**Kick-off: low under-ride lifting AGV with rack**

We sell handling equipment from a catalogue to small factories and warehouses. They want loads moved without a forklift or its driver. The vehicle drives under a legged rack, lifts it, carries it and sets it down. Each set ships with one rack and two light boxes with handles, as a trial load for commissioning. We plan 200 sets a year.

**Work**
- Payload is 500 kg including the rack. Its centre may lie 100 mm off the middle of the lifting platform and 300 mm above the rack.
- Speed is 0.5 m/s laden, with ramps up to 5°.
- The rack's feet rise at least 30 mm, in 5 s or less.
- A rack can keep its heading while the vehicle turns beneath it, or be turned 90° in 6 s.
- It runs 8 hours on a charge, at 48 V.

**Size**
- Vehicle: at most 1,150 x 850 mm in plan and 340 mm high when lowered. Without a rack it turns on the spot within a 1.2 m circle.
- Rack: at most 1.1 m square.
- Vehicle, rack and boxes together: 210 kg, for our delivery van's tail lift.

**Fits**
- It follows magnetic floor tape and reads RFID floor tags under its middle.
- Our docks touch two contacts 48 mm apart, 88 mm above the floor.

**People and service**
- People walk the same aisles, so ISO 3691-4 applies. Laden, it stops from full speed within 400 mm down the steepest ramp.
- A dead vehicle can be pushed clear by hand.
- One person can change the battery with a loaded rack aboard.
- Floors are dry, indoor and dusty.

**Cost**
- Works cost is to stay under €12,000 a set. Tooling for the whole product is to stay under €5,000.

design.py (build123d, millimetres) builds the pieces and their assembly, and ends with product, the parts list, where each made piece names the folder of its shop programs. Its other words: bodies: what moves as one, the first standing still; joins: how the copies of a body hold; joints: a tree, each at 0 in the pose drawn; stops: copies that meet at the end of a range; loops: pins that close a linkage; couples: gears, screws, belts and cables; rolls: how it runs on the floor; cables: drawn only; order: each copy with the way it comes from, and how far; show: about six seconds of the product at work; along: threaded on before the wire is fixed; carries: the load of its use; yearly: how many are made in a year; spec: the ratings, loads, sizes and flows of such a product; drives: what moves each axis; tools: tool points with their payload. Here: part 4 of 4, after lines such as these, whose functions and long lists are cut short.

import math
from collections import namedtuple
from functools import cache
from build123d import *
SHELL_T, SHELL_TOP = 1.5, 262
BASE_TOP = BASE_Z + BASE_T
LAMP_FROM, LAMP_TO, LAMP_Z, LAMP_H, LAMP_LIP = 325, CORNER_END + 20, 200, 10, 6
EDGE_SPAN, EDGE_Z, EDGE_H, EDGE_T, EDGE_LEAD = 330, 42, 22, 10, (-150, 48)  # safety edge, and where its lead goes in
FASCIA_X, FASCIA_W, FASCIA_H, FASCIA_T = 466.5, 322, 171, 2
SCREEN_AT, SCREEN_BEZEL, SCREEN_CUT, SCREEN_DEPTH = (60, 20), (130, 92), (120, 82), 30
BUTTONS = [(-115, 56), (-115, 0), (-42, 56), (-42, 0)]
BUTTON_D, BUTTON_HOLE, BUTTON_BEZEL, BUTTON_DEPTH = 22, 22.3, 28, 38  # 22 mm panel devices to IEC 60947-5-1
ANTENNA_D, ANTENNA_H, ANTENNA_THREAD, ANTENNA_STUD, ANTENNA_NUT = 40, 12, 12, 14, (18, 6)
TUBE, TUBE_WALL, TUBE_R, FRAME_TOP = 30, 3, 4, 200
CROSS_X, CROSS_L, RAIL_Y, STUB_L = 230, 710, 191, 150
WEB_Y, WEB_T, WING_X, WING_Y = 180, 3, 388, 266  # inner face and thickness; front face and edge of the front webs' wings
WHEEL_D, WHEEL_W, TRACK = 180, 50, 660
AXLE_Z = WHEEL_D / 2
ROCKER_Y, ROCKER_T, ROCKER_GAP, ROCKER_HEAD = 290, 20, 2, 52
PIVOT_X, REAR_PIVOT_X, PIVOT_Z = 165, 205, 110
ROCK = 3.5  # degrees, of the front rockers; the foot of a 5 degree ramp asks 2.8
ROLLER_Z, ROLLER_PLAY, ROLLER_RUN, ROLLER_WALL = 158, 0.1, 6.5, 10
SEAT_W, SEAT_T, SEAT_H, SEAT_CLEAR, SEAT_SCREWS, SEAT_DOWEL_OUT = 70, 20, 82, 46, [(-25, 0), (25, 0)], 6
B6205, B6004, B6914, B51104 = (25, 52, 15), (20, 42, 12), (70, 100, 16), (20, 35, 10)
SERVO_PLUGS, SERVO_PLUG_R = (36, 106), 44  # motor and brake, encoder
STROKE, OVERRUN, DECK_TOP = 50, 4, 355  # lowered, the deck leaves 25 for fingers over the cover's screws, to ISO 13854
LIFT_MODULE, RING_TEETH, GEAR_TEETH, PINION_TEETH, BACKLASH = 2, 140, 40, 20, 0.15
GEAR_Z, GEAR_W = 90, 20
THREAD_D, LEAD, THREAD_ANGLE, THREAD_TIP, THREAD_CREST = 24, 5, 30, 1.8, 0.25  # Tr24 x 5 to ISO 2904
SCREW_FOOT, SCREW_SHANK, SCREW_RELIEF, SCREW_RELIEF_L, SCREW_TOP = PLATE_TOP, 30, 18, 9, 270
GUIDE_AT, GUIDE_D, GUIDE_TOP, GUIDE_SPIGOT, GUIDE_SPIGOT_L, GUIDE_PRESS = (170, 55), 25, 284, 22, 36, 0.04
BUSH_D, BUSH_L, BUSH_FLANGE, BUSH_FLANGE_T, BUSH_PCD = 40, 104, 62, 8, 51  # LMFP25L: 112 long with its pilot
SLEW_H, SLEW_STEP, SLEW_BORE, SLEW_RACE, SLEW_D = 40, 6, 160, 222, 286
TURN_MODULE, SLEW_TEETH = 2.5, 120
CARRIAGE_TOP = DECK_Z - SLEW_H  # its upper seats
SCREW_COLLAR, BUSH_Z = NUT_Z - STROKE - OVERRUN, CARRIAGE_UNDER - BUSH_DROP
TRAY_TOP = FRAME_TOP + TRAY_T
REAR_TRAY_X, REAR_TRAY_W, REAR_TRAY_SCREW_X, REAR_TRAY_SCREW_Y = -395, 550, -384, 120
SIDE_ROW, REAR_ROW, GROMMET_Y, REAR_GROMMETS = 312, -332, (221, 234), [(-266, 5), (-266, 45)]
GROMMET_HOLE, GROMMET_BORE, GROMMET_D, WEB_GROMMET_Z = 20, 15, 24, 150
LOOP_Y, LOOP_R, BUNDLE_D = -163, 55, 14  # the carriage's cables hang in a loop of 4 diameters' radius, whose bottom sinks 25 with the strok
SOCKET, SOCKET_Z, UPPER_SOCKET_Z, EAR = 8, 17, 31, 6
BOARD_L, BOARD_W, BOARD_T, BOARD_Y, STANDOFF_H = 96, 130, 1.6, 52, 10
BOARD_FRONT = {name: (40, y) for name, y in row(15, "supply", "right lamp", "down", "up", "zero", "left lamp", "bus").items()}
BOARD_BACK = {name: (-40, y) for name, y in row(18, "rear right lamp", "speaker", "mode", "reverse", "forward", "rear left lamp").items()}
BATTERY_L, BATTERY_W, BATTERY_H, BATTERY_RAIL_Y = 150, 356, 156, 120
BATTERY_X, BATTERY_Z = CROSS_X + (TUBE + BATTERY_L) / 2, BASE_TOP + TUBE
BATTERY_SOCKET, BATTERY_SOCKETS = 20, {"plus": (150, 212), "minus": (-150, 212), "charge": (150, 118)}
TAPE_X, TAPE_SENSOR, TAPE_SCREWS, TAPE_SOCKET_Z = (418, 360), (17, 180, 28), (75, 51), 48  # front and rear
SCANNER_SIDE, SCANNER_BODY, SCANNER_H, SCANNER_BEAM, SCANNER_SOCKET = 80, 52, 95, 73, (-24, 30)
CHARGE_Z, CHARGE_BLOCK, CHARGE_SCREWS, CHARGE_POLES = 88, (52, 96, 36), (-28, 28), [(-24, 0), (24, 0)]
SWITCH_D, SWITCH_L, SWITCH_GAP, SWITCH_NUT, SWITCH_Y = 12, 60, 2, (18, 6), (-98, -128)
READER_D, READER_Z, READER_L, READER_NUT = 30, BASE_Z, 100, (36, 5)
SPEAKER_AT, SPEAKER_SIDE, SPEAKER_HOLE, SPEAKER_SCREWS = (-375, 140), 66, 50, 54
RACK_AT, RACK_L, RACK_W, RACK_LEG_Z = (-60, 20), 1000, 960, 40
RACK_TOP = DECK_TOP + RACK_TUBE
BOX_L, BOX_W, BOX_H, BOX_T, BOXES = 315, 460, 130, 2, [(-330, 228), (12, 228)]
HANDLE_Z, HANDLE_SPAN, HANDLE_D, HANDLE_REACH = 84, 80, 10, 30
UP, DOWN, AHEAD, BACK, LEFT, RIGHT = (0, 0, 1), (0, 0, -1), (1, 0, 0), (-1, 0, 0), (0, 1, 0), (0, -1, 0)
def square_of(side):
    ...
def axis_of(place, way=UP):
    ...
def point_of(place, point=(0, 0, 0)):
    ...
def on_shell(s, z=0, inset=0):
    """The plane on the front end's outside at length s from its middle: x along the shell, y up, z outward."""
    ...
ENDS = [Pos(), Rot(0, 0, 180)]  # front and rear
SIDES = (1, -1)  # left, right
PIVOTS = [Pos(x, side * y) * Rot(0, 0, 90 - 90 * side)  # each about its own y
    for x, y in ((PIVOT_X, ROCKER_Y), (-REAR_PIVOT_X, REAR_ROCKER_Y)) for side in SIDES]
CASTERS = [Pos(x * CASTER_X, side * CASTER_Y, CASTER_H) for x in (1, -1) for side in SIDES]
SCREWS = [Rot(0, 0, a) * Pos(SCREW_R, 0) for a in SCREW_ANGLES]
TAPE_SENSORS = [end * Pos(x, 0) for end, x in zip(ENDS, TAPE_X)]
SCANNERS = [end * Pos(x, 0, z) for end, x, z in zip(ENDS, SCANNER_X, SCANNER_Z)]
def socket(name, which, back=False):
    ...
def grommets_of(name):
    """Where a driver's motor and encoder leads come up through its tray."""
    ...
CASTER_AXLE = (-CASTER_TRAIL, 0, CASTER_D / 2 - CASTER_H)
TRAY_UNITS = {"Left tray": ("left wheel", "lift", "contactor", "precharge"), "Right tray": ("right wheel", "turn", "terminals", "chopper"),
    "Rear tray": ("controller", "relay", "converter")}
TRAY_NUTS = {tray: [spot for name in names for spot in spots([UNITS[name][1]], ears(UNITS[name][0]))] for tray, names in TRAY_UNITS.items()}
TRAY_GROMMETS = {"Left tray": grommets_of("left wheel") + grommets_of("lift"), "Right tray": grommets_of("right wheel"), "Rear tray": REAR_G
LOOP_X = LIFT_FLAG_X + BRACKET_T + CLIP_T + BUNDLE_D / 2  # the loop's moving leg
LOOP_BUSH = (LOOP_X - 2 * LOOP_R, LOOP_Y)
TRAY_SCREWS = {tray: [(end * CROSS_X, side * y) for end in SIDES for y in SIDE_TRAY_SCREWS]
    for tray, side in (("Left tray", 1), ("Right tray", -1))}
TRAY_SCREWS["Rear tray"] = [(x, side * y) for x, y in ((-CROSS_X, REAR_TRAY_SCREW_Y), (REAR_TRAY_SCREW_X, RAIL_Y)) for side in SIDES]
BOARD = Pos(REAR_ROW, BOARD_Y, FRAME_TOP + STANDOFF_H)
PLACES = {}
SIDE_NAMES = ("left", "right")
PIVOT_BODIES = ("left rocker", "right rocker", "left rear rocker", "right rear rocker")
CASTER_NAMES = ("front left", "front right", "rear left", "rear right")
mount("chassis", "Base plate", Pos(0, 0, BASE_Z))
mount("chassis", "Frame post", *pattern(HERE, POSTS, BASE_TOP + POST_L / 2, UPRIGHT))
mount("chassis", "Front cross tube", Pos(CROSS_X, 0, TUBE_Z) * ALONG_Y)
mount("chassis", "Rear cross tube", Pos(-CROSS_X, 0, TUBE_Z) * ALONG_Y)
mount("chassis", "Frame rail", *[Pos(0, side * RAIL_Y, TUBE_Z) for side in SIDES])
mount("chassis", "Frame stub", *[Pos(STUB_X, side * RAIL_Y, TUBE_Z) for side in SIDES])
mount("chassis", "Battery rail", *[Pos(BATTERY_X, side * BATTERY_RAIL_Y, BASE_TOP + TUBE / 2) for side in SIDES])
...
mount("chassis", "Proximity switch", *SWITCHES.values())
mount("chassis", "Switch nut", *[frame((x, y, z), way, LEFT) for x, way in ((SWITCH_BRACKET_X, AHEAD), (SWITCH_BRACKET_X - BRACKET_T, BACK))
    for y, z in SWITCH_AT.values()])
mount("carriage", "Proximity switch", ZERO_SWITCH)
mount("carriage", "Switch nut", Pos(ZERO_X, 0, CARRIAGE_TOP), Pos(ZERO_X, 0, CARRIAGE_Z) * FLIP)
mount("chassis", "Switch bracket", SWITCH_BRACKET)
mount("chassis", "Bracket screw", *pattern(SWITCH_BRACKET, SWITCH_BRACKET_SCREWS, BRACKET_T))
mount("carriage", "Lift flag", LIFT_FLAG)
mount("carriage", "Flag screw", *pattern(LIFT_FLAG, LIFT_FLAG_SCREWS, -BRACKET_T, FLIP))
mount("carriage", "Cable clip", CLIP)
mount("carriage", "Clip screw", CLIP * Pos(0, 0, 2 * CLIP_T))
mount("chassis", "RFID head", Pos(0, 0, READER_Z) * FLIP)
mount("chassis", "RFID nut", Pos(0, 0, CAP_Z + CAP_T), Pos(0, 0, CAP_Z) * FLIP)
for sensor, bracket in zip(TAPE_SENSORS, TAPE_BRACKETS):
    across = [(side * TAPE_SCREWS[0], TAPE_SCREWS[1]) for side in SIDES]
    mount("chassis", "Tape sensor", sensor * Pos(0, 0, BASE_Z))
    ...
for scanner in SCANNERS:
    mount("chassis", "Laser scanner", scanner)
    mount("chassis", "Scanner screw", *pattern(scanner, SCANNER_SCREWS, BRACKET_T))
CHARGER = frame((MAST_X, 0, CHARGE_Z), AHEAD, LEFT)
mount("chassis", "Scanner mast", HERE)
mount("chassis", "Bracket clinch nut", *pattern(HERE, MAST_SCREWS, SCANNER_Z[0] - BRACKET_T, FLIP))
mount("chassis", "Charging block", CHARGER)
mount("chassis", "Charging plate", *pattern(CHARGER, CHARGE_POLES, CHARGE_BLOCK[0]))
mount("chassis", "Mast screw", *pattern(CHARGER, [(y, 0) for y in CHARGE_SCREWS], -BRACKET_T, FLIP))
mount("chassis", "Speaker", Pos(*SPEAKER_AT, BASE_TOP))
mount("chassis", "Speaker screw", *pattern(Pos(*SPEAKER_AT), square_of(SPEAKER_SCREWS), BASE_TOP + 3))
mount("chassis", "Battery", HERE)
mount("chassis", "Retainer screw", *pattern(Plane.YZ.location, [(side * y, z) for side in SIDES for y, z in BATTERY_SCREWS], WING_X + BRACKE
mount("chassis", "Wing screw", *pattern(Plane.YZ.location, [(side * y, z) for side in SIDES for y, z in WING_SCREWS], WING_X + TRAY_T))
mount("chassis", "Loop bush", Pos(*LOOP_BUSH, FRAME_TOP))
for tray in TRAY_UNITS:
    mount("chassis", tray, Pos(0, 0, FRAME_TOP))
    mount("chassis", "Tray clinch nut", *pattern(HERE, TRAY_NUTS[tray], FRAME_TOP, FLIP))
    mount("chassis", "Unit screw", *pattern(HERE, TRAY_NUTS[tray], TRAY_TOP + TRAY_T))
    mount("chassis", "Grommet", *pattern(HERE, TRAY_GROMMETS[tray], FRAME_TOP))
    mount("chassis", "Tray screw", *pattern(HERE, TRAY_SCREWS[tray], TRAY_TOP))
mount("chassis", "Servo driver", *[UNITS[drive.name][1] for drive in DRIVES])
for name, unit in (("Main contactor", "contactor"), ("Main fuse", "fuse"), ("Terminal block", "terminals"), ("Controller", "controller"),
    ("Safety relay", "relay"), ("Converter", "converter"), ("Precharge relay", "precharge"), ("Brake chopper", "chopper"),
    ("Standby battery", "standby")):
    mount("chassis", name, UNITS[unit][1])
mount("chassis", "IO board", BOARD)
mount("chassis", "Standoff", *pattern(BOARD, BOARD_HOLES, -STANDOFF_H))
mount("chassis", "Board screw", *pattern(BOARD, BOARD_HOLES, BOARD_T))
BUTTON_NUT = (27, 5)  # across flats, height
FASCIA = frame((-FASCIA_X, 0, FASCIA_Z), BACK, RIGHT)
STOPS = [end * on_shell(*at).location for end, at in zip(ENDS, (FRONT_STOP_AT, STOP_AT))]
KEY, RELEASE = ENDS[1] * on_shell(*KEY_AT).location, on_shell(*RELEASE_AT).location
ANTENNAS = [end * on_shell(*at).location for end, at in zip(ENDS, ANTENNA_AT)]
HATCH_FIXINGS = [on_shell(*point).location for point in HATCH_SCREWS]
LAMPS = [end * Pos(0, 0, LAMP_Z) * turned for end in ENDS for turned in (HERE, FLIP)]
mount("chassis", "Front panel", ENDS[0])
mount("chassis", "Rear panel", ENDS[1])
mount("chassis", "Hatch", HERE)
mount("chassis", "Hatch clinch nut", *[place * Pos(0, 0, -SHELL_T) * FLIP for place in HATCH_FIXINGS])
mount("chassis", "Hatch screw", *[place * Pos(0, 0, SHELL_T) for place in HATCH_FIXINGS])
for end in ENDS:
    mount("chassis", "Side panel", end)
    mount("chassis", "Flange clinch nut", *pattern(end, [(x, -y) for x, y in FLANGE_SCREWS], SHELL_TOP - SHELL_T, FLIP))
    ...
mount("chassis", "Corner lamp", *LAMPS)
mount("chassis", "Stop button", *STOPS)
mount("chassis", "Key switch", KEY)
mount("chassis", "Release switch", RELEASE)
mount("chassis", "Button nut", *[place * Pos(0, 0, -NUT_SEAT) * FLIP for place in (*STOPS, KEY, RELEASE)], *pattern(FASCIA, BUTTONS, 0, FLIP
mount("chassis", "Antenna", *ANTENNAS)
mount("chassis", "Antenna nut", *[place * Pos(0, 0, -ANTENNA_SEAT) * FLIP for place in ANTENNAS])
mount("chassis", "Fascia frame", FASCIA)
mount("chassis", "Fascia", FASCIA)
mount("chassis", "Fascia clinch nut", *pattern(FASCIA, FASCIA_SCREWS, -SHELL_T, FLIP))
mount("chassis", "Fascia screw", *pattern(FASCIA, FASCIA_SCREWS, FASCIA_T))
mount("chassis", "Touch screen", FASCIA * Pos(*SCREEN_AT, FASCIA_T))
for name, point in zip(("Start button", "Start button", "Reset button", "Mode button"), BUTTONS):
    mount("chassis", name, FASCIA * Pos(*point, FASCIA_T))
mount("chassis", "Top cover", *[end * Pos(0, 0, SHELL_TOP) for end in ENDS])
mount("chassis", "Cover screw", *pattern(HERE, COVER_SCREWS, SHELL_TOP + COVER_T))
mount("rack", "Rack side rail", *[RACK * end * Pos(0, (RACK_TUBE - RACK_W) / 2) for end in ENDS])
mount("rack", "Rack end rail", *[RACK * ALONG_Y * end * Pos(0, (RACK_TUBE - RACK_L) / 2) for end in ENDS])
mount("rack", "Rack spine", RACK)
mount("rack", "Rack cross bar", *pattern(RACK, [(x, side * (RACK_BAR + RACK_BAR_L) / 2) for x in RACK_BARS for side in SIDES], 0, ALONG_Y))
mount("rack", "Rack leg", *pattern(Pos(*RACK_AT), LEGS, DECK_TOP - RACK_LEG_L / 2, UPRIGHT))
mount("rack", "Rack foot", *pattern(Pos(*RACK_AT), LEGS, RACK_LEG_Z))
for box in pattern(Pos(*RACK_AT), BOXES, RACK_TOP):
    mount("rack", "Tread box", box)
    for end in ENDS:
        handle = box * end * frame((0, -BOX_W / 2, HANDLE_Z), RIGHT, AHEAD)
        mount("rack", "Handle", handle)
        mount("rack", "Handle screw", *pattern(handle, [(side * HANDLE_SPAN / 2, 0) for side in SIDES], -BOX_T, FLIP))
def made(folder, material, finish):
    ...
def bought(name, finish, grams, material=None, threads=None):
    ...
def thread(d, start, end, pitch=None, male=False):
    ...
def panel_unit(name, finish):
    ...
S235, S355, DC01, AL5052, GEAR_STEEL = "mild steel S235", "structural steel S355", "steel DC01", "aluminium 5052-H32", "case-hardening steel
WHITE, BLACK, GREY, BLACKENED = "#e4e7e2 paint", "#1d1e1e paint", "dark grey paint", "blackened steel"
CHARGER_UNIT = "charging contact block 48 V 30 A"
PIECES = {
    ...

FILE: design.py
    "Scanner screw": {"bought": "ISO7380 M4x8"},
    "Charging block": bought(CHARGER_UNIT, "black plastic", 300, threads=[thread(4, (y, 0, 0), (y, 0, 9)) for y in CHARGE_SCREWS]),
    "Charging plate": bought(CHARGER_UNIT, "copper", 27),
    "Mast screw": {"bought": "ISO4762 M4x10"},
    "Speaker": bought("voice alarm speaker 24 V 3 W", "black plastic", 120),
    "Speaker screw": {"bought": "ISO7380 M4x10"},
    "Battery": bought("LiFePO4 battery pack 48 V 30 Ah with BMS protection, thermistor and a fused charge port", "#27406b paint", 15000),
    "Retainer screw": {"bought": "ISO7380 M5x10"},
    "Wing screw": {"bought": "ISO7380 M4x8"},
    "Standby battery": bought("standby battery pack 24 V 0.6 Ah with charger, fuse, BMS protection and thermistor", "#27406b paint", 200),
    "Left tray": made("left_tray", AL5052, "aluminium"),
    "Right tray": made("right_tray", AL5052, "aluminium"),
    "Rear tray": made("rear_tray", AL5052, "aluminium"),
    "Tray clinch nut": {"bought": "CLINCH M4"},
    "Unit screw": {"bought": "ISO7380 M4x8"},
    "Grommet": bought("rubber grommet for a 20 mm hole", "black rubber", 2, "rubber"),
    "Loop bush": bought("snap-in strain relief grommet for a 20 mm hole", "black rubber", 4, "rubber"),
    "Tray screw": {"bought": "ISO7380 M5x16"},
    "Servo driver": bought("servo driver 48 V, 15 A rated, 35 A peak, CAN, two-channel STO, encoder feed-through, safe brake output with release input",
        "#30343a paint", 380),
    "Main contactor": bought("DC contactor 48 V 100 A with mirror contact, 24 V coil", "black plastic", 400),
    "Precharge relay": bought("precharge relay 48 V 10 A with a 10 ohm 50 W resistor, 24 V coil", "black plastic", 130),
    "Brake chopper": bought("brake chopper 48 V, clamping at 60 V, with a 5 ohm 50 W resistor", "aluminium", 180),
    "Main fuse": bought("fuse holder 58 V with 60 A main fuse and 5 A control fuse", "#a02820 plastic", 110),
    "Terminal block": bought("two-pole distribution block 100 A with four 20 A fuses", "grey plastic", 200),
    "Controller": bought("AGV controller with Wi-Fi on two RP-SMA sockets, 24 V 10 W", "aluminium", 550),
    "Safety relay": bought("programmable two-channel safety relay with speed and position monitor for four encoders, PL e, 24 V 6 W",
        "yellow plastic", 380),
    "Converter": bought("DC-DC converter 48 V to 24 V 6 A", "aluminium", 400),
    "IO board": made("io_board", "FR4", "green plastic"),
    "Standoff": {"bought": "STANDOFF M3x10"},
    "Board screw": {"bought": "ISO7380 M3x6"},
    "Front panel": made("front_panel", DC01, WHITE),
    "Rear panel": made("rear_panel", DC01, WHITE),
    "Hatch": made("hatch", DC01, WHITE),
    "Hatch clinch nut": {"bought": "CLINCH M5"},
    "Hatch screw": {"bought": "ISO7380 M5x8"},
    "Side panel": made("side_panel", DC01, WHITE),
    "Fascia frame": made("fascia_frame", DC01, WHITE),
    "Top rim": made("top_rim", S235, WHITE),
    "Foot rim": made("foot_rim", S235, WHITE),
    "Flange clinch nut": {"bought": "CLINCH M5"},
    "Side screw": {"bought": "ISO7380 M5x10"},
    "Rim screw": {"bought": "ISO7380 M5x12"},
    "Safety edge": bought("self-adhesive safety edge switch 22 x 10, 24 V", "#565a58 rubber", 150, "rubber EPDM"),
    "Corner lamp": bought("self-adhesive LED strip lamp 24 V 1.5 W", "#a9b0ac plastic", 22),
    "Stop button": panel_unit("emergency stop switch 22 mm, three NC contacts", "#c0201e plastic"),
    "Key switch": panel_unit("key switch 22 mm, 48 V 5 A", "nickel"),
    "Release switch": panel_unit("hold-to-run push button switch 22 mm, spring return, guarded, two NO and two NC contacts, 24 V 5 A", "black plastic"),
    "Start button": panel_unit("push button switch 22 mm, 24 V", "#2f9c78 plastic"),
    "Reset button": panel_unit("push button switch 22 mm, 24 V", "white plastic"),
    "Mode button": panel_unit("push button switch 22 mm, 24 V", "#7a5a58 plastic"),
    "Button nut": bought("panel nut M22 x 1", "nickel", 9, threads=[thread(BUTTON_D, (0, 0, 0), (0, 0, BUTTON_NUT[1]), 1)]),
    "Antenna": bought("Wi-Fi puck antenna 2.4 and 5 GHz, 40 x 12, M12 stud, with coax and RP-SMA plug", "white plastic", 40,
        threads=[thread(ANTENNA_THREAD, (0, 0, 0), (0, 0, -ANTENNA_STUD), 1, True)]),
    "Antenna nut": {"bought": "ISO4035 M12x1"},
    "Fascia": made("fascia", DC01, BLACK),
    "Fascia clinch nut": {"bought": "CLINCH M4"},
    "Fascia screw": {"bought": "ISO7380 M4x8", "finish": "blackened steel"},
    "Touch screen": bought("touch screen panel 4.3 inch, 24 V 4 W", "#8f918c plastic", 250),
    "Top cover": made("top_cover", DC01, BLACK),
    "Cover screw": {"bought": "ISO7380 M5x8", "finish": "blackened steel"},
    "Rack side rail": made("rack_side_rail", S235, BLACK),
    "Rack end rail": made("rack_end_rail", S235, BLACK),
    "Rack spine": made("rack_spine", S235, BLACK),
    "Rack cross bar": made("rack_cross_bar", S235, BLACK),
    "Rack leg": made("rack_leg", S235, BLACK),
    "Rack foot": bought("tube plug foot 40 x 40", "black plastic", 18, "PA6"),
    "Tread box": made("tread_box", AL5052, "#8f8d80 aluminium"),
    "Handle": bought("bow handle 80 mm, tapped M5", "chrome", 70,
        threads=[thread(5, (side * HANDLE_SPAN / 2, 0, 0), (side * HANDLE_SPAN / 2, 0, 10)) for side in SIDES]),
    "Handle screw": {"bought": "ISO7380 M5x10"},
}


def every(name, body=None):
    """The copies of a piece, or those of them on one body."""
    return [f"{name}-{k}" for k, (on, _) in enumerate(PLACES[name], 1) if body in (None, on)]


def share(name, k, parts):
    """The k-th of so many equal shares of a piece's copies."""
    size = len(PLACES[name]) // parts
    return every(name)[k * size:(k + 1) * size]


def on_tray(name, tray, table):
    """The copies of a piece that one tray carries."""
    before = sum(len(table[other]) for other in list(table)[:list(table).index(tray)])
    return every(name)[before:before + len(table[tray])]


BODIES = {"chassis": []}
for name, copies in PLACES.items():
    for k, (body, _) in enumerate(copies, 1):
        BODIES.setdefault(body, []).append(f"{name}-{k}")


# ---- Joins
def joined(firsts, seconds, how):
    """Pairs copies one to one, or several to each."""
    firsts, seconds = (every(x) if isinstance(x, str) else x for x in (firsts, seconds))
    return [[a, seconds[k * len(seconds) // len(firsts)], how] for k, a in enumerate(firsts)]


CROSS_TUBES, END_PANELS = ["Front cross tube-1", "Rear cross tube-1"], ["Front panel-1", "Rear panel-1"]
SIDE_WEBS, ROCKERS = ["Left web-1", "Right web-1"], every("Rocker") + every("Rear rocker")
SLEWING_RINGS = ["Slewing inner ring-1", "Slewing outer ring-1"]
REDUCER_INPUTS = [copy for kind in ("Wheel", "Lift", "Turn") for copy in every(f"{kind} reducer input")]
JOINS = [
    # Frame, rockers and rack: MIG fillets. Shell: TIG stitches, ground flush.
    *joined("Frame post", "Base plate", "weld"), *joined("Frame post", CROSS_TUBES, "weld"), *joined("Pivot pad", CROSS_TUBES, "weld"),
    *[join for cross in CROSS_TUBES for join in joined("Frame rail", [cross], "weld")],
    *joined("Frame stub", "Rear cross tube", "weld"), *joined("Battery rail", "Base plate", "weld"),
    *joined([*SIDE_WEBS, *every("Front web"), *every("Rear web")], "Base plate", "weld"),
    *joined(SIDE_WEBS, "Frame rail", "weld"), *joined("Rear web", "Frame stub", "weld"),
    *joined([*every("Front web"), *every("Rear web"), *SIDE_WEBS * 2], every("Frame post") * 2, "weld"),
    *joined("Caster pad", ROCKERS, "weld"), *joined("Scanner mast", "Hatch", "weld"),
    *joined("Top rim", END_PANELS, "weld"), *joined("Foot rim", END_PANELS, "weld"), *joined("Fascia frame", "Rear panel", "weld"),
    *[join for rail in every("Rack end rail") for join in joined([*every("Rack side rail"), "Rack spine-1"], [rail], "weld")],
    *joined("Rack cross bar", "Rack spine", "weld"), *joined("Rack cross bar", every("Rack side rail")[::-1] * 3, "weld"),
    *joined("Rack leg", "Rack end rail", "weld"), *joined("Rack leg", every("Rack side rail")[::-1] * 2, "weld"),
    *joined("Rack foot", "Rack leg", "press"),
    # Pins, bearings and posts
    *joined("Pivot pin", ROCKERS, "press"),
    # The pivots' outer rings slide to their places as the seats go on the dowels; retaining compound then sets round them
    *joined("Pivot bearing inner", "Pivot pin", "press"), *joined("Pivot bearing outer", "Bearing seat", "glue"),
    *joined("Screw bearing inner", "Lift screw", "press"), *joined("Screw bearing outer", "Screw housing", "press"),
    *joined("Hub bearing inner", "Gear hub", "press"), *joined("Hub bearing outer", "Ring gear", "press"),
    *joined("Guide post", "Guide foot", "press"),
    *joined("Base dowel", "Base plate", "press"), *joined("Seat dowel", "Pivot pad", "press"), *joined("Plate dowel", "Lift plate", "press"),
    *joined("Slewing ring dowel", SLEWING_RINGS, "press"),
    # The contact plates come fixed in their block
    *joined("Charging plate", "Charging block", "press"),
    # Rivet nuts are upset behind the tube's wall; that bulge is left out
    *joined("Tray rivet nut", [member for member, points in RIVETED for _ in points], "crimp"),
    # Clinch parts, grommets and what is stuck on
    *[join for tray in TRAY_UNITS for join in joined(on_tray("Tray clinch nut", tray, TRAY_NUTS), tray, "press")],
    *[join for tray in TRAY_UNITS for join in joined(on_tray("Grommet", tray, TRAY_GROMMETS), tray, "snap")],
    *joined("Web grommet", "Left web", "snap"), *joined("Loop bush", "Rear tray", "snap"),
    *joined("Standoff", "Rear tray", "press"), *joined("Bracket clinch nut", "Scanner mast", "press"),
    *joined("Sensor clinch nut", "Sensor bracket", "press"), *joined("Flange clinch nut", "Side panel", "press"),

    *joined("Fascia clinch nut", "Fascia frame", "press"), *joined("Hatch clinch nut", "Front panel", "press"),
    *joined("Touch screen", "Fascia", "snap"), *joined("Deck plug", "Deck", "snap"),
    *joined("Safety edge", END_PANELS, "glue"), *joined("Corner lamp", END_PANELS, "glue"), *joined("Deck pad", "Deck", "glue"),
    *joined("Tread box", "Rack spine", "rests"), *joined("Tread box", ["Rack side rail-2"], "rests"),
]


# ---- Axes
def hinge(name, on, at, axis, moves=None, **more):
    return {"name": name, "type": "hinge", "on": on, "moves": moves or name, "at": list(at), "axis": list(axis)} | more


JOINTS = [
    # The floor sets the rockers; the buffers hold them when the vehicle is hoisted
    *[hinge(body, "chassis", point_of(pivot, (0, 0, PIVOT_Z)), LEFT, range=[-ROCK, ROCK], holds_by="load")
        for pivot, body in zip(PIVOTS[:2], PIVOT_BODIES)],
    *[hinge(body, "chassis", point_of(pivot, (0, 0, PIVOT_Z)), LEFT) for pivot, body in zip(PIVOTS[2:], PIVOT_BODIES[2:])],
    *[hinge(drive.output, drive.carrier, (0, side * TRACK / 2, AXLE_Z), LEFT) for drive, side in zip(DRIVES, SIDES)],
    *[hinge(f"{name} swivel", body, point_of(caster, (0, 0, -12)), UP) for caster, name, body in zip(CASTERS, CASTER_NAMES, PIVOT_BODIES)],
    *[hinge(f"{name} caster", f"{name} swivel", point_of(caster, CASTER_AXLE), LEFT) for caster, name in zip(CASTERS, CASTER_NAMES)],
    {"name": "lift", "type": "slide", "on": "chassis", "moves": "carriage", "at": [*GUIDE_AT, BUSH_Z - BUSH_L / 2], "axis": UP,
        "range": [-STROKE, 0]},
    *[hinge(f"screw {k}", "chassis", point_of(screw, (0, 0, SCREW_FOOT + B6004[2] / 2)), UP) for k, screw in enumerate(SCREWS, 1)],
    hinge("ring gear", "chassis", (0, 0, GEAR_Z + B6914[2] / 2), UP),
    hinge("turntable", "carriage", (0, 0, CARRIAGE_TOP + SLEW_H / 2), UP, moves="deck"),
    *[hinge(drive.output, drive.carrier, point_of(drive.place), UP) for drive in DRIVES[2:]],
    *[hinge(f"{drive.name} rotor", drive.carrier, point_of(servo), axis_of(servo)) for drive, servo in zip(DRIVES, SERVOS)],
    # The rack has no guide: it only lies on the pads, and the vehicle drives out from under it
    {"name": "rack", "type": "slide", "on": "deck", "moves": "rack", "at": [*RACK_AT, DECK_TOP], "axis": UP, "range": [0, DECK_TOP],
        "loose": True},
]
LOOPS = [{"between": [f"{name} rocker", f"{name} rear rocker"], "at": [0, side * ROCKER_Y, ROLLER_Z], "axis": LEFT, "type": "slot", "along": AHEAD}
    for side, name in zip(SIDES, SIDE_NAMES)]
STOPS_MET = [{"joint": PIVOT_BODIES[k], "at": at, "between": [ROCKERS[k], buffer]}
    for k in (0, 1) for at, buffer in zip((ROCK, -ROCK), share("Buffer", k, 4))]
# Power runs from each servo to its axis; the couples are listed from the axis back to the servo
COUPLES = [
    {"follows": "screw 1", "drive": "lift", "ratio": -360 / LEAD, "between": ["Lift screw-1", "Lift nut-1"]},
    {"follows": "ring gear", "drive": "screw 1", "ratio": -GEAR_TEETH / RING_TEETH, "between": ["Ring gear-1", "Screw gear-1"]},
    *[{"follows": f"screw {k}", "drive": "ring gear", "ratio": -RING_TEETH / GEAR_TEETH, "between": [f"Screw gear-{k}", "Ring gear-1"]}
        for k in (2, 3, 4)],
    {"follows": "lift pinion", "drive": "ring gear", "ratio": -RING_TEETH / PINION_TEETH, "between": ["Lift pinion-1", "Ring gear-1"]},
    {"follows": "turn pinion", "drive": "turntable", "ratio": -SLEW_TEETH / PINION_TEETH,
        "between": ["Turn pinion-1", "Slewing outer ring-1"]},
    *[{"follows": f"{drive.name} rotor", "drive": drive.output, "ratio": drive.ratio,
        "between": [hub, *every(f"{drive.kind} reducer output", drive.output)], "unit": True}
      for drive, hub in zip(DRIVES, REDUCER_INPUTS)],
]
# Each servo gives 1.27 N m, 3.8 at its peak. Wheel: x 40 x 0.9. Lift: x 20 x 0.88, into Tr24 x 5 at 35%.
# Turntable: x 180 x 0.85, limited by its driver.
RATINGS = [("left wheel", 45, 110, 320), ("right wheel", 45, 110, 320), ("lift", 9000, 14000, 12.5), ("turntable", 100, 200, 30)]
MOTORS = [{"joint": joint, "by": [f"Servo stator-{k}", f"Servo rotor-{k}"], "rated": rated, "peak": peak, "speed": speed, "brake": True}
    for k, (joint, rated, peak, speed) in enumerate(RATINGS, 1)]


# ---- Order of assembly
# Frame, rockers, end panels, hatch and rack are welded, machined and coated before anything is fitted to them.
# A rocker goes on to its dowels, and is screwed tight, before the compound in its seats sets.
# Every screw takes medium threadlocker, but for those of hatch, battery and covers.
# To level the lift, each nut is run down on to its screw's collar, and its gear is dropped in at the tooth that brings the nut's holes
# next to their places. The nut is then backed off to them, by a tooth's 9 degrees at most: the four flanges lie within 0.13.
def put(copies, way=None, travel=60, **more):
    copies = [copy for item in ([copies] if isinstance(copies, str) else copies) for copy in (every(item) if item in PLACES else [item])]
    return {"put": copies} | ({"from": list(way), "travel": travel} | more if way else {})


def group(name, steps, way, travel, **more):
    return [{"group": name, "steps": steps}, put("@" + name, way, travel, **more)]


def opposite(way):
    return [-v for v in way]


def servo_steps(k):
    back = axis_of(SERVOS[k], DOWN)
    return [put([f"Servo stator-{k + 1}", f"Servo rotor-{k + 1}"], back, 40), put(share("Servo screw", k, 4), back, 120)]


def reducer_parts(k):
    drive = DRIVES[k]
    return [*every(f"{drive.kind} reducer case", drive.carrier), REDUCER_INPUTS[k], *every(f"{drive.kind} reducer output", drive.output)]


def gearmotor_steps(k):
    return group(f"{DRIVES[k].name} gearmotor", [put(reducer_parts(k)), *servo_steps(k)], axis_of(DRIVES[k].place, DOWN), 50)


def pivot_steps(k):
    """Each bearing is pressed on by its inner ring; its seat then slides over it by hand."""
    out = axis_of(PIVOTS[k], LEFT)
    steps = [put(f"Pivot pin-{k + 1}", out, 50)]
    for n, way in ((2 * k + 1, out), (2 * k + 2, opposite(out))):
        steps += [put([f"Pivot bearing inner-{n}", f"Pivot bearing outer-{n}"], way, 20), put(f"Bearing seat-{n}", way, 30)]
    return steps


def rocker_steps(k):
    """A rocker comes in from the side, under its pad's dowels, and is lifted on to them."""
    body, out = PIVOT_BODIES[k], axis_of(PIVOTS[k], LEFT)
    steps = [put(ROCKERS[k]), put(f"Caster pad-{k + 1}", DOWN), *pivot_steps(k)]
    if ROCKERS[k] in every("Rocker"):
        steps += [*gearmotor_steps(k), put(every("Wheel reducer screw", body), out)]
    way_in = [[0, 0, -SEAT_DOWEL_OUT - 1], [230 * v for v in out]]
    return [{"group": body, "steps": steps}, {"put": ["@" + body], "path": way_in}, put(share("Seat screw", k, 4), UP)]


def wheel_steps(k):
    out = (0, SIDES[k], 0)
    return [put(f"Link roller-{k + 1}", out), put(f"Roller nut-{k + 1}", opposite(out), 16),
        put([f"Wheel core-{k + 1}", f"Wheel tyre-{k + 1}"], out), put(share("Wheel screw", k, 2), out)]


def housing_steps(n):
    return group(f"housing {n}", [put(f"Screw housing-{n}"), put([f"Screw bearing inner-{n}", f"Screw bearing outer-{n}"], DOWN, 25)], UP, 30)


def screw_steps(k):
    n = k + 1
    return [put([f"Thrust bearing washer-{n}", f"Thrust bearing cage-{n}"], UP, 40), *group(f"lift unit {n}", [
        put(f"Lift screw-{n}"), put(f"Key-{n}", axis_of(SCREWS[k], AHEAD), 10), put(f"Screw gear-{n}", DOWN),
        *group(f"nut {n}", [put(f"Lift nut-{n}"), put(f"Grease nipple-{n}", UP, 10)], UP, 2 * LEAD * 5, lead=LEAD, at=point_of(SCREWS[k])),
        put(f"Lock washer-{n}", UP, 35), put(f"Stop washer-{n}", UP, 35), put(f"Stop screw-{n}", UP, 45),
    ], UP, 70), put(every("End washer", f"screw {n}"), DOWN, 25), put(every("End screw", f"screw {n}"), DOWN, 40)]


def pinion_steps(k):
    drive = DRIVES[k]
    out = axis_of(drive.place)
    return [
        *gearmotor_steps(k), put(every("Small reducer screw", drive.carrier), out, 30), put(f"{drive.kind} pinion", out, 30),
        put(every("End washer", drive.output), out, 10), put(every("End screw", drive.output), out, 25),
    ]


def tray_steps(tray, units):
    return group(tray.lower(), [
        put(tray), put(on_tray("Tray clinch nut", tray, TRAY_NUTS), DOWN, 10), put(on_tray("Grommet", tray, TRAY_GROMMETS), UP, 10),
        *([put("Loop bush", UP, 10), put("Standoff", DOWN, 15), put("IO board", UP), put("Board screw", UP)] if tray == "Rear tray" else []),
        put(units, UP), put(on_tray("Unit screw", tray, TRAY_NUTS), UP),
    ], UP, 100) + [put(on_tray("Tray screw", tray, TRAY_SCREWS), UP)]


def device_steps(copy, place, nut):
    return [put(copy, axis_of(place), 45), put(nut, axis_of(place, DOWN), 40)]


def end_steps(k):
    out = axis_of(ENDS[k], AHEAD)
    steps = [put(END_PANELS[k]), put(f"Top rim-{k + 1}", UP, 20), put(f"Foot rim-{k + 1}", DOWN, 30)]
    if k:
        steps += [put("Fascia frame", AHEAD), put("Fascia clinch nut", AHEAD, 10), *device_steps("Key switch", KEY, "Button nut-3")]
        steps += group("fascia", [put("Fascia"), put("Touch screen", BACK), put(["Start button", "Reset button", "Mode button"], BACK),
            put(every("Button nut")[4:], AHEAD)], BACK, 80)
        steps += [put("Fascia screw", BACK, 40)]
    else:
        steps += [put(copy, axis_of(place, DOWN), 10) for copy, place in zip(every("Hatch clinch nut"), HATCH_FIXINGS)]
        steps += device_steps("Release switch", RELEASE, "Button nut-4")
    steps += [put(f"Corner lamp-{2 * k + n + 1}", axis_of(LAMPS[2 * k + n], -on_shell((LAMP_FROM + LAMP_TO) / 2).z_dir), 20)
        for n in (0, 1)]
    steps += device_steps(f"Antenna-{k + 1}", ANTENNAS[k], f"Antenna nut-{k + 1}")
    steps += [*device_steps(f"Stop button-{k + 1}", STOPS[k], f"Button nut-{k + 1}"), put(f"Safety edge-{k + 1}", out, 30)]
    return group(f"{('front', 'rear')[k]} end", steps, out, 260)


def box_steps(k):
    handles, screws = share("Handle", k, 2), share("Handle screw", k, 2)
    return group(f"box {k + 1}", [put(f"Tread box-{k + 1}"), put(handles[0], RIGHT, 20), put(screws[:2], LEFT, 20),
        put(handles[1], LEFT, 20), put(screws[2:], RIGHT, 20)], UP, 50)


SWITCH_NUTS = every("Switch nut", "chassis")
LIFT_STEPS = [  # on the bench, in a trunnion
    put("Lift plate"), put("Plate dowel", UP, 20), *[step for n in range(1, 5) for step in housing_steps(n)],
    *[step for n in (1, 2) for step in group(f"guide {n}", [put(f"Guide foot-{n}"), put(f"Guide post-{n}", UP, 45)], UP, 30)],
    put("Housing screw", UP),
    *group("hub", [put("Ring gear"), put(["Hub bearing inner", "Hub bearing outer"], DOWN, 25), put("Gear hub", DOWN, 25)], UP, 60),
    *group("reader", [put("Hub cap"), put("RFID head", UP, 90), put("RFID nut-1", UP, 30), put("RFID nut-2", DOWN, 80)], UP, 90),
    put("Cap screw", UP, 80),
    *[step for k in range(4) for step in screw_steps(k)],
    *group("lift drive", [put("Motor stand"), *pinion_steps(2)], UP, 250), put("Stand screw", UP, 100),
]
ORDER = [
    put("Base plate"), put(["Frame post", "Battery rail"], UP), put([*SIDE_WEBS, "Front web", "Rear web"], UP), put(CROSS_TUBES, UP),
    put("Frame rail", UP), put("Frame stub", UP), put("Pivot pad", DOWN, 30),
    put("Tray rivet nut", UP, 20), put("Web grommet", RIGHT, 10), put("Base dowel", UP, 20), put("Seat dowel", DOWN, 20), put("Buffer", DOWN, 15),
    *[step for k in (2, 3, 0, 1) for step in rocker_steps(k)], *wheel_steps(0), *wheel_steps(1),
    *[put([f"Caster {part}-{n}" for part in ("plate", "fork", "hub", "tyre")], DOWN, 100) for n in range(1, 5)],
    put("Caster screw", DOWN, 100),
    *group("lift", LIFT_STEPS, UP, 180), put("Plate screw", UP),
    *group("carriage", [
        put("Carriage"), put("Bush spacer", DOWN, 20), put("Linear bush", DOWN, 20), put("Bush screw", DOWN, 120),
        put(every("Proximity switch", "carriage"), UP), put(every("Switch nut", "carriage")[0], UP, 40),
        put(every("Switch nut", "carriage")[1], DOWN, 20), *pinion_steps(3),
        put("Lift flag", DOWN, 20), put("Flag screw", DOWN, 20), put("Cable clip", AHEAD, 20), put("Clip screw", AHEAD, 20),
    ], UP, 170),
    put("Nut screw", UP),
    *group("slewing ring", [  # on the bench press, each ring in turn on the anvil, so that no force goes through the balls
        put(SLEWING_RINGS), put(every("Slewing ring dowel", "carriage"), DOWN, 20), put(every("Slewing ring dowel", "deck"), UP, 20),
    ], UP, 60),
    put("Slewing ring screw", UP),
    put("Turntable guard", UP, 100),
    *[put(copy, axis_of(place), 20) for copy, (_, place) in zip(every("Guard screw"), PLACES["Guard screw"])],
    *group("lift switches", [
        put("Switch bracket"), put(every("Proximity switch", "chassis"), BACK, 20), put(SWITCH_NUTS[:4], AHEAD, 20), put(SWITCH_NUTS[4:], BACK, 50),
    ], BACK, 330), put("Bracket screw", UP, 20),
    *[step for k, out in enumerate((AHEAD, BACK)) for step in group(f"tape sensor {k + 1}", [
        put(f"Sensor bracket-{k + 1}"), put(share("Sensor clinch nut", k, 2), out, 10), put(f"Tape sensor-{k + 1}", opposite(out), 20),
        put(share("Sensor screw", k, 2), opposite(out), 30),
    ], UP, 60)],
    put("Foot screw", UP, 40), put("Speaker", UP, 40), put("Speaker screw", UP, 40),
    put("Laser scanner-2", UP), put(share("Scanner screw", 1, 2), UP, 20),
    put(["Main fuse", "Standby battery"], AHEAD, 20), put("Wing screw", AHEAD, 20),
    *tray_steps("Left tray", ["Servo driver-1", "Servo driver-3", "Main contactor", "Precharge relay"]),
    *tray_steps("Right tray", ["Servo driver-2", "Servo driver-4", "Terminal block", "Brake chopper"]),
    *tray_steps("Rear tray", ["Controller", "Safety relay", "Converter"]),
    *end_steps(0), *end_steps(1), put("Rim screw", DOWN),
    *[step for k, out in enumerate((RIGHT, LEFT))
        for step in group(f"side {k + 1}", [put(f"Side panel-{k + 1}"), put(share("Flange clinch nut", k, 2), DOWN, 10)], out, 50)],
    put("Side screw", DOWN), put("Top cover-1", AHEAD, 300), put("Top cover-2", BACK, 300), put("Cover screw", UP),
    put("Battery", AHEAD, 280), put("Retainer screw", AHEAD, 20),
    *group("hatch", [
        put("Hatch"), put("Scanner mast", BACK, 20), put("Bracket clinch nut", DOWN, 10),
        put(["Charging block", "Charging plate"], AHEAD, 80), put("Mast screw", BACK, 20),
        put("Laser scanner-1", UP, 20), put(share("Scanner screw", 0, 2), UP, 20),
    ], AHEAD, 110),
    *[put(copy, axis_of(place), 20) for copy, place in zip(every("Hatch screw"), HATCH_FIXINGS)],
    *group("deck", [put("Deck"), put("Deck pad", UP, 10), put("Zero flag", DOWN, 15)], UP, 30),
    put("Deck screw", UP), put("Deck plug", UP, 20),
    *group("rack", [
        put("Rack spine"), put("Rack cross bar", UP), put("Rack end rail", UP), put("Rack side rail", UP), put("Rack leg", DOWN),
        put("Rack foot", DOWN, 30),
    ], UP, 320),
    *box_steps(0), *box_steps(1),
]


# ---- Cables
def lead(d, finish, *route):
    """A cable along straight runs with rounded corners.

    A body's name in the route carries the points after it; the run between two bodies hangs free.
    """
    body, points = "chassis", []
    for item in route:
        if isinstance(item, str):
            body = item
        else:
            points.append((body, Vector(*item)))
    ways = [(b - a).normalized() for (_, a), (_, b) in zip(points, points[1:])]
    stations = [(*points[0], ways[0])]
    for (body, corner), before, after in zip(points[1:], ways, ways[1:]):
        back = BEND * d * math.tan(math.radians(before.get_angle(after)) / 2)
        stations += [(body, corner - before * back, before), (body, corner + after * back, after)]
    stations.append((*points[-1], ways[-1]))
    stations = [s for s, following in zip(stations, stations[1:] + [None]) if not following or (following[1] - s[1]).length > 1]
    return {"d": d, "finish": finish,
        "through": [[body, [round(v, 2) for v in point], [round(v, 3) for v in way]] for body, point, way in stations]}


def header(name, z):
    """Down into one of the I/O board's plugs."""
    x, y, top = point_of(BOARD, (*(BOARD_FRONT | BOARD_BACK)[name], BOARD_T))
    return [(x, y, z), (x, y, top)]


def into_side(b, lane, z):
    """From a lane in x, into a side tray's socket."""
    return [(b[0], lane, z), b]


def along(a, b, lane, z):
    """From one side tray's socket to another."""
    return [*into_side(a, lane, z)[::-1], *into_side(b, lane, z)]


def across(a, b, x, z):
    """From one rear tray's socket to another."""
    return [a, (x, a[1], z), (x, b[1], z), b]


def into_rear(b, lane, x, z):
    """From a lane in x, round the fences' ends, into a rear tray's socket; without a lane, straight in."""
    return [(x, lane, z)] * bool(lane) + [(x, b[1], z), b]


def to_rear(a, b, lane, x, z):
    return [*into_side(a, lane or b[1], z)[::-1], *into_rear(b, lane, x, z)]


def over_front(a, b, lane, x, far_lane, z):
    """From one side tray to the other, tied to the front cross tube."""
    return [*into_side(a, lane, z)[::-1], (x, lane, z), (x, far_lane, z), *into_side(b, far_lane, z)]


def from_front(b, lane, x, z):
    """From beside the battery, along a fence, into a rear tray's socket."""
    return [(LOOM_X, lane or b[1], z), *into_rear(b, lane, x, z)]


def up_from(point, z):
    return [point, (point[0], point[1], z)]


def tail(place, depth, run):
    return [point_of(place, (0, 0, -depth)), point_of(place, (0, 0, -depth - run))]


def up_the_wing(side):
    """Along the base plate from the nose, and up past the outer edge of a wing's unit."""
    return [(TAPE_X[0], side * 200, TAPE_SOCKET_Z), *up_from((WING_X + 10, side * (WING_Y - 7), TAPE_SOCKET_Z), FRAME_TOP + 10)]


def from_under(b, z):
    """From under the rear tray, up behind its lip, into a socket on the back of a unit."""
    return [*up_from((BEHIND_TRAY, b[1], z), b[2]), b]


def motor_lead(k, n):
    """From a servo's socket to its driver: motor and brake (n = 0), or encoder."""
    drive, d, finish = DRIVES[k], (7, 6)[n], (ORANGE, GREEN)[n]
    start = x, y, z = point_of(SERVOS[k], (SERVO_PLUG_R, 0, -SERVO_PLUGS[n]))
    end = socket(drive.name, ("motor", "encoder")[n])
    if drive.kind == "Turn":
        lane, level, shift = ((-235, 240, -3.2), (-228, 252, 3.7))[n]
        return looped(d, finish, [start, (x, LOOP_Y + shift, z)], 0, level, into_side(end, lane, level))
    rise = grommets_of(drive.name)[n]
    if drive.kind == "Wheel":
        route, level = [drive.carrier, *up_from(start, OVER_SERVO), "chassis"], OVER_SERVO
    else:
        route, level = [start, (x, y + 27, z), (rise[0], WEB_Y - 28, WEB_GROMMET_Z)], WEB_GROMMET_Z
    return lead(d, finish, *route, *up_from((*rise, level), LOW), end)


def looped(d, finish, riding, inside, level, fixed):
    """Along the carriage and down through the clip; then in a free half circle, and up through the bush in the rear tray."""
    (_, y, z), down, up = riding[-1], LOOP_X - inside, LOOP_BUSH[0] + inside
    first = lead(d, finish, "carriage", *riding, (down, y, z), (down, y, LOOP_Z))
    return first | {"through": first["through"] + lead(d, finish, *up_from((up, y, LOOP_Z), level), *fixed)["through"]}


def lamp_lead(k, name, z, lane=None):
    start, bend = tail(LAMPS[k] * on_shell((LAMP_FROM + LAMP_TO) / 2).location, SHELL_T + 5, 24)
    return lead(3, BLACK_LEAD, start, *up_from(bend, z), *([(LOOM_X, lane, z), (-CROSS_X, lane, z)] if lane else []), *header(name, z))


def button_tail(k, run):
    return tail(FASCIA * Pos(*BUTTONS[k], FASCIA_T), BUTTON_DEPTH, run)


def button_lead(k, name, run, z):
    start, bend = button_tail(k, run)
    return lead(3, BLACK_LEAD, start, *up_from(bend, z), *header(name, z))


def switch_riser(name, z):
    """From a lift switch, up through the rear tray's first grommet."""
    k, (x, y) = list(SWITCHES).index(name), REAR_GROMMETS[0]
    (u, v), (start, bend) = square_of(4)[k], tail(SWITCHES[name], SWITCH_L, 12 + 4 * k)
    return [start, bend, *up_from((x + u, y + v, bend[2]), z)]


def limit_lead(name, lane, x, z):
    return lead(3, YELLOW, *switch_riser(name, z), (x, lane, z), *into_side(socket("lift", name), lane, z))


def contact(place, rise, run, across=0):
    """The tail of one of several leads on a 22 mm device."""
    return tail(place * Pos(across, rise), BUTTON_DEPTH, run)


def release_lead(name, rise, lane, z, far_lane=None):
    over = [(CROSS_X, lane, z), (CROSS_X, far_lane, z)] if far_lane else []
    return lead(3, RED, *contact(RELEASE, rise, 20), (LOOM_X, lane, z), *over, *into_side(socket(name, "input 1"), far_lane or lane, z))


def motion_lead(name, lane, x, z):
    """A servo's safety encoder, from its driver's feed-through to the safety relay."""
    return lead(4, GREEN, *to_rear(socket(name, "motion"), socket("relay", f"{name} motion"), lane, x, z))


def pole(name, way):
    y, z = BATTERY_SOCKETS[name]
    return Vector(BATTERY_X + (BATTERY_L + BATTERY_SOCKET) / 2, y, z) + Vector(way) * BATTERY_SOCKET / 2


BEND = 3.3  # radius in cable diameters
LOW, HIGH, OVER_SERVO, LOOP_Z, LOOM_X, BEHIND_TRAY = TRAY_TOP + SOCKET_Z, 248, 165, 145, 290, REAR_TRAY_X - 12
RED, BLACK_LEAD, ORANGE, GREEN, VIOLET, YELLOW, GREY_LEAD = (f"{colour} rubber"
    for colour in ("red", "black", "orange", "green", "#6a3d9a", "yellow", "grey"))
PLUS, MINUS, CHARGE_PORT = (tuple(pole(name, way)) for name, way in (("plus", LEFT), ("minus", RIGHT), ("charge", AHEAD)))
CHARGE_LEAD = [point_of(CHARGER, (CHARGE_BLOCK[1] / 2 + run, 0, CHARGE_BLOCK[0] / 2)) for run in (0, 27)]
# Both leads of the hatch have a service loop, so that it can be drawn 300 out and stood on the floor while they are plugged or unplugged
CHARGE_LOOP = [(440, 198, CHARGE_Z), (436, 198, 165), (436, 85, 165), (446, 85, CHARGE_PORT[2]), (460, *CHARGE_PORT[1:])]
SCANNER_LOOP = [(430, -130, HIGH), (396, -130, HIGH), (396, 140, HIGH)]
SCANNER_LEADS = [[point_of(scanner, (SCANNER_SOCKET[0], SCANNER_SIDE / 2 + SOCKET + run, SCANNER_SOCKET[1])) for run in (0, 20)] for scanner in SCANNERS]
TAPE_LEADS = [[point_of(sensor, (0, TAPE_SENSOR[1] / 2 + SOCKET + run, TAPE_SOCKET_Z)) for run in (0, 20)] for sensor in TAPE_SENSORS]
EDGE_LEADS = [tail(end * on_shell(*EDGE_LEAD).location, 0, 40) for end in ENDS]
ANTENNA_LEADS = [tail(place, ANTENNA_STUD, 20) for place in ANTENNAS]
SCREEN_LEAD, ZERO_LEAD = tail(FASCIA * Pos(*SCREEN_AT, FASCIA_T), SCREEN_DEPTH + SOCKET, 15), tail(ZERO_SWITCH, SWITCH_L, 13)

# 48 V: battery, 30 Ah, 60 A peak > main fuse 60 A > contactor 100 A > distribution block, on single cores of 10 mm2;
#   the return goes straight to the block.
#   The precharge relay bridges the contactor through 10 ohm for half a second before it closes: 5 A at most.
#   Block > a 20 A fuse each > four drivers, 15 A rated and 35 A peak, on 2 x 2.5 mm2. Block > chopper, which takes the 86 J of a stop if the pack can't.
#   Each driver feeds its servo (3 x 1.5 mm2) and that servo's brake by an orange cable, and reads its encoder by a green one.
#   The encoders are multi-turn and absolute, so lift and turntable keep their places through a stop.
#   The front contacts charge the pack at 20 A on 2 x 2.5 mm2, through a port that is fused and stays dead until the dock's voltage is on it.
# 24 V: control fuse 5 A > converter, 6 A, switched on by the key > controller, safety relay, I/O board and the standby battery's charger.
#   Controller: drivers (CAN and their logic supply), I/O board (RS-485), screen, two tape sensors and RFID head, each fed through its own cable;
#   and a coax to each of the two Wi-Fi antennas.
#   I/O board: the lift's up and down switches, the deck's zero switch, two start buttons (forward, reverse), the mode button, four lamps and the speaker.
#   Its like plugs have like pins: the supply is a JST VH, outputs are two-pin XH, inputs three-pin, and the bus four-pin.
#   The lift's two final limits go to its driver, which then only lets it run back.
#   Safety relay, in: two scanners, two edges, two stop buttons, the reset button, the contactor's mirror contact, the release button's
#   NC contacts, and the four safety encoders, which give it wheel speeds, lift height and deck angle.
#   Out: two channels to each driver, which take its torque off and close its brake; the coils of contactor and precharge relay;
#   and three two-channel field-select lines in each scanner's cable.
#   The relay alone picks the field set, by what it measures, and trips above that set's speed; the controller can't mute a scanner.
#     Travel, 0.5 m/s: 400 beyond shell and rack in the direction of travel, as wide as the rack; with the lift up, the legs are cut out.
#     Under a rack, lift down, 0.3 m/s: 250 long and 820 wide, between legs that stand 880 apart.
#     Creep into the dock, 0.05 m/s forward: its outline is cut out, and the edge stays live. The set holds at rest, for charging.
#     Turn of deck or chassis on the spot: from R780 to R1100, outside the legs' sweep; with the lift up 20 degrees/s, 0.26 m/s at the legs.
#   The scanners see ahead and behind; the flanks aren't scanned. So racks are entered and turned only at marked stations
#   (operating hazard zones, under 0.3 m/s, to ISO 3691-4), with lamps and speaker on.
#   A laden stop from 0.5 m/s: the brakes ask 1130 N, and the tyres keep 33% of the weight, which gives 1150 N at a friction of 0.5.
#   Brake release: standby battery > third NC contact of the rear and of the front stop button > release button > both wheel drivers.
#   The brakes stay open only while the button is held and no stop button is down, so that a dead or stopped vehicle can be pushed.
#   Its NC contacts trip the relay, which keeps the torque off until the button is let go and reset is pressed.
# A cable of several cores is drawn as one, and ends at its socket without its plug or ties
CABLES = [
    lead(7, RED, PLUS, *up_from(socket("fuse", "in"), PLUS[2])[::-1]),
    lead(7, RED, *up_from(socket("fuse", "out"), LOW), *into_side(socket("contactor", "in"), 228, LOW)),
    lead(7, RED, *over_front(socket("contactor", "out"), socket("terminals", "plus"), 183, 240, -183, 219)),
    lead(7, BLACK_LEAD, MINUS, (MINUS[0], -200, MINUS[2]), *into_side(socket("terminals", "minus"), -189, 219)),
    lead(7, BLACK_LEAD, *over_front(socket("terminals", "left wheel"), socket("left wheel", "power"), -183, 240, 183, 208)),
    lead(7, BLACK_LEAD, *over_front(socket("terminals", "lift"), socket("lift", "power"), -189, 240, 183, 233)),
    lead(7, BLACK_LEAD, *along(socket("terminals", "right wheel"), socket("right wheel", "power"), -183, 219)),
    lead(7, BLACK_LEAD, *along(socket("terminals", "turn"), socket("turn", "power"), -183, 208)),
    lead(5, BLACK_LEAD, *along(socket("terminals", "chopper"), socket("chopper", "power"), -195, 208)),
    lead(4, RED, *along(socket("contactor", "precharge"), socket("precharge", "contactor"), 183, 226)),
    lead(7, RED, *CHARGE_LEAD, *CHARGE_LOOP, CHARGE_PORT),
    *[motor_lead(k, n) for k in range(4) for n in (0, 1)],
    # 24 V supply
    lead(4, RED, *up_from(socket("fuse", "control"), 208), *from_front(socket("converter", "plus"), 231, -228, 233)),
    lead(4, BLACK_LEAD, *to_rear(socket("terminals", "converter"), socket("converter", "minus"), -183, -222, 233)),
    lead(3, BLACK_LEAD, *tail(KEY, BUTTON_DEPTH, 12), (REAR_TRAY_X + 8, *socket("converter", "key", True)[1:]), socket("converter", "key", True)),
    lead(4, GREY_LEAD, *across(socket("converter", "relay"), socket("relay", "supply"), -264, 219)),
    lead(4, GREY_LEAD, *across(socket("converter", "controller"), socket("controller", "supply"), -222, 208)),
    lead(4, GREY_LEAD, socket("converter", "board"), *up_from((-264, *socket("converter", "board")[1:]), 247), *header("supply", 247)),
    lead(3, GREY_LEAD, *up_from(socket("standby", "charge"), 208), *from_front(socket("converter", "standby"), -183, -222, 247)),
    # Brake release, through both stop buttons
    lead(3, RED, *up_from(socket("standby", "release"), 200), (LOOM_X, -183, 258), (-392, -183, 258), (-392, 120, 258),
        *contact(STOPS[1], 0, 14, 6)[::-1]),
    lead(3, RED, *contact(STOPS[1], 6, 12), (-370, 237, 254), (LOOM_X, 237, 254), *contact(STOPS[0], 6, 26)[::-1]),
    lead(3, RED, *contact(STOPS[0], -6, 14), (375, 160, 234), (375, -160, 234), *contact(RELEASE, 0, 14, 6)[::-1]),
    lead(3, YELLOW, *contact(RELEASE, 0, 20, -6), *from_front(socket("relay", "release"), -189, -228, 251)),
    release_lead("right wheel", -5, -195, 226),
    release_lead("left wheel", 5, -189, 226, 219),
    # Controller
    lead(5, VIOLET, *to_rear(socket("left wheel", "bus"), socket("controller", "left wheel"), 183, -240, 219)),
    lead(5, VIOLET, *to_rear(socket("lift", "bus"), socket("controller", "lift"), 183, -240, 213)),
    lead(5, VIOLET, *to_rear(socket("right wheel", "bus"), socket("controller", "right wheel"), -183, -246, 219)),
    lead(5, VIOLET, *to_rear(socket("turn", "bus"), socket("controller", "turn"), -183, -228, 226)),
    lead(4, VIOLET, socket("controller", "board"), *up_from((-264, *socket("controller", "board")[1:]), 247), *header("bus", 247)),
    lead(4, GREY_LEAD, TAPE_LEADS[0][0], *up_the_wing(1), *from_front(socket("controller", "tape"), 189, -222, 247)),
    lead(4, GREY_LEAD, TAPE_LEADS[1][0], *up_from(TAPE_LEADS[1][1], 145), *from_under(socket("controller", "tape", True), 145)),
    lead(4, GREY_LEAD, *up_from((0, 0, READER_Z + READER_L), 148), (-CROSS_X, 0, 148), *up_from((*REAR_GROMMETS[1], 148), 233),
        *into_rear(socket("controller", "reader"), None, -264, 219)),
    lead(4, GREY_LEAD, SCREEN_LEAD[0], *up_from(SCREEN_LEAD[1], 230), (SCREEN_LEAD[1][0], *socket("controller", "screen", True)[1:]),
        socket("controller", "screen", True)),
    lead(3, BLACK_LEAD, ANTENNA_LEADS[0][0], *up_from(ANTENNA_LEADS[0][1], 240),
        *from_front(socket("controller", "front antenna"), 207, -228, 240)),
    lead(3, BLACK_LEAD, ANTENNA_LEADS[1][0], *up_from(ANTENNA_LEADS[1][1], 175), *from_under(socket("controller", "rear antenna", True), 175)),
    # Stop circuit
    lead(4, YELLOW, *to_rear(socket("left wheel", "safe off"), socket("relay", "left wheel"), 189, -234, 240)),
    lead(4, YELLOW, *to_rear(socket("lift", "safe off"), socket("relay", "lift"), 183, -246, 208)),
    lead(4, YELLOW, *to_rear(socket("right wheel", "safe off"), socket("relay", "right wheel"), -237, -234, 226)),
    lead(4, YELLOW, *to_rear(socket("turn", "safe off"), socket("relay", "turn"), -189, -252, 219)),
    lead(4, YELLOW, *to_rear(socket("contactor", "coil"), socket("relay", "contactor"), 183, -228, 240)),
    lead(3, YELLOW, *to_rear(socket("precharge", "coil"), socket("relay", "precharge"), 225, -252, 226)),
    lead(4, YELLOW, *across(socket("relay", "controller"), socket("controller", "relay"), -246, 213)),
    lead(5, YELLOW, SCANNER_LEADS[0][0], *up_from(SCANNER_LEADS[0][1], HIGH), *SCANNER_LOOP,
        *from_front(socket("relay", "scanner"), 183, -222, 247)),
    lead(4, YELLOW, *tail(STOPS[0], BUTTON_DEPTH, 30), *from_front(socket("relay", "stop"), 237, -234, 233)),
    lead(4, YELLOW, *EDGE_LEADS[0], *up_the_wing(-1), *from_front(socket("relay", "edge"), -183, -222, 240)),
    lead(5, YELLOW, *SCANNER_LEADS[1], *from_under(socket("relay", "scanner", True), 150)),
    lead(4, YELLOW, EDGE_LEADS[1][0], *up_from(EDGE_LEADS[1][1], 138), *from_under(socket("relay", "edge", True), 138)),
    lead(4, YELLOW, *tail(STOPS[1], BUTTON_DEPTH, 20), (BEHIND_TRAY, socket("relay", "stop", True)[1], 252),
        (BEHIND_TRAY, *socket("relay", "stop", True)[1:]), socket("relay", "stop", True)),
    lead(3, YELLOW, *button_tail(2, 24), (BEHIND_TRAY + 6, *socket("relay", "reset", True)[1:]), socket("relay", "reset", True)),
    motion_lead("left wheel", 225, -234, 247),
    motion_lead("lift", 231, -249, 247),
    motion_lead("right wheel", -189, -234, 240),
    motion_lead("turn", -249, -240, 247),
    limit_lead("input 1", 195, -240, 240),
    limit_lead("input 2", 189, -252, 208),
    # I/O board
    *[lead(3, BLACK_LEAD, *switch_riser(name, z), *header(name, z)) for name, z in (("down", 252), ("up", 246))],
    looped(3, BLACK_LEAD, [*ZERO_LEAD, (-50, -110, ZERO_LEAD[1][2]), (-75, LOOP_Y + 0.6, 208)], -5, 256, header("zero", 256)),
    lamp_lead(0, "left lamp", 254, 183),
    lamp_lead(1, "right lamp", 254, -183),
    lamp_lead(2, "rear right lamp", HIGH), lamp_lead(3, "rear left lamp", HIGH),
    button_lead(0, "forward", 11, 246), button_lead(1, "reverse", 28, 232), button_lead(3, "mode", 26, 232),
    lead(3, BLACK_LEAD, (*SPEAKER_AT, BASE_TOP + 32), (*SPEAKER_AT, 90), *up_from((BEHIND_TRAY, 25, 160), 244), *header("speaker", 244)),
]

# The rated load has its centre within 100 of the deck's axis and at most 300 over the rack. The brakes then give 0.17 g;
# the trailing casters lift at 0.20 g, and the chassis would nod on to its buffers.
PAYLOAD, RUN = 500, 500
product = {
    "name": "Under-ride lifting AGV with rack",
    "yearly": 200,
    "pieces": PIECES,
    "bodies": BODIES,
    "joins": JOINS,
    "joints": JOINTS,
    "loops": LOOPS,
    "stops": STOPS_MET,
    "couples": COUPLES,
    "drives": MOTORS,
    "tools": [{"on": "Deck-1", "at": [0, 0, DECK_TOP], "payload_kg": PAYLOAD}],
    # It steers by running its two wheels at different speeds; only straight travel is listed
    "rolls": {"along": AHEAD, "wheels": [[f"{name} wheel", f"Wheel tyre-{k}"]
        for k, name in enumerate(SIDE_NAMES, 1)] + [[f"{name} caster", f"Caster tyre-{k}"] for k, name in enumerate(CASTER_NAMES, 1)]},
    "cables": CABLES,
    "order": ORDER,
    "carries": [{"on": every("Deck pad"), "newtons": round(PAYLOAD * 9.81)}],
    "show": [
        {"move": {"roll": RUN}, "seconds": 1.5},
        {"move": {"turntable": 90}, "seconds": 1.5},
        {"move": {"lift": -RACK_LEG_Z}, "seconds": 0.8},
        {"move": {"lift": -STROKE, "rack": STROKE - RACK_LEG_Z}, "seconds": 0.3},
        {"move": {"lift": -RACK_LEG_Z, "rack": 0}, "seconds": 0.3},
        {"move": {"lift": 0}, "seconds": 0.8},
        {"move": {"roll": 0, "turntable": 0}, "seconds": 1.5},
    ],
    "spec": {"grams": 210000, "volts": 48, "run_hours": 8, "size": [None, RACK_W, RACK_TOP + BOX_H]},
}
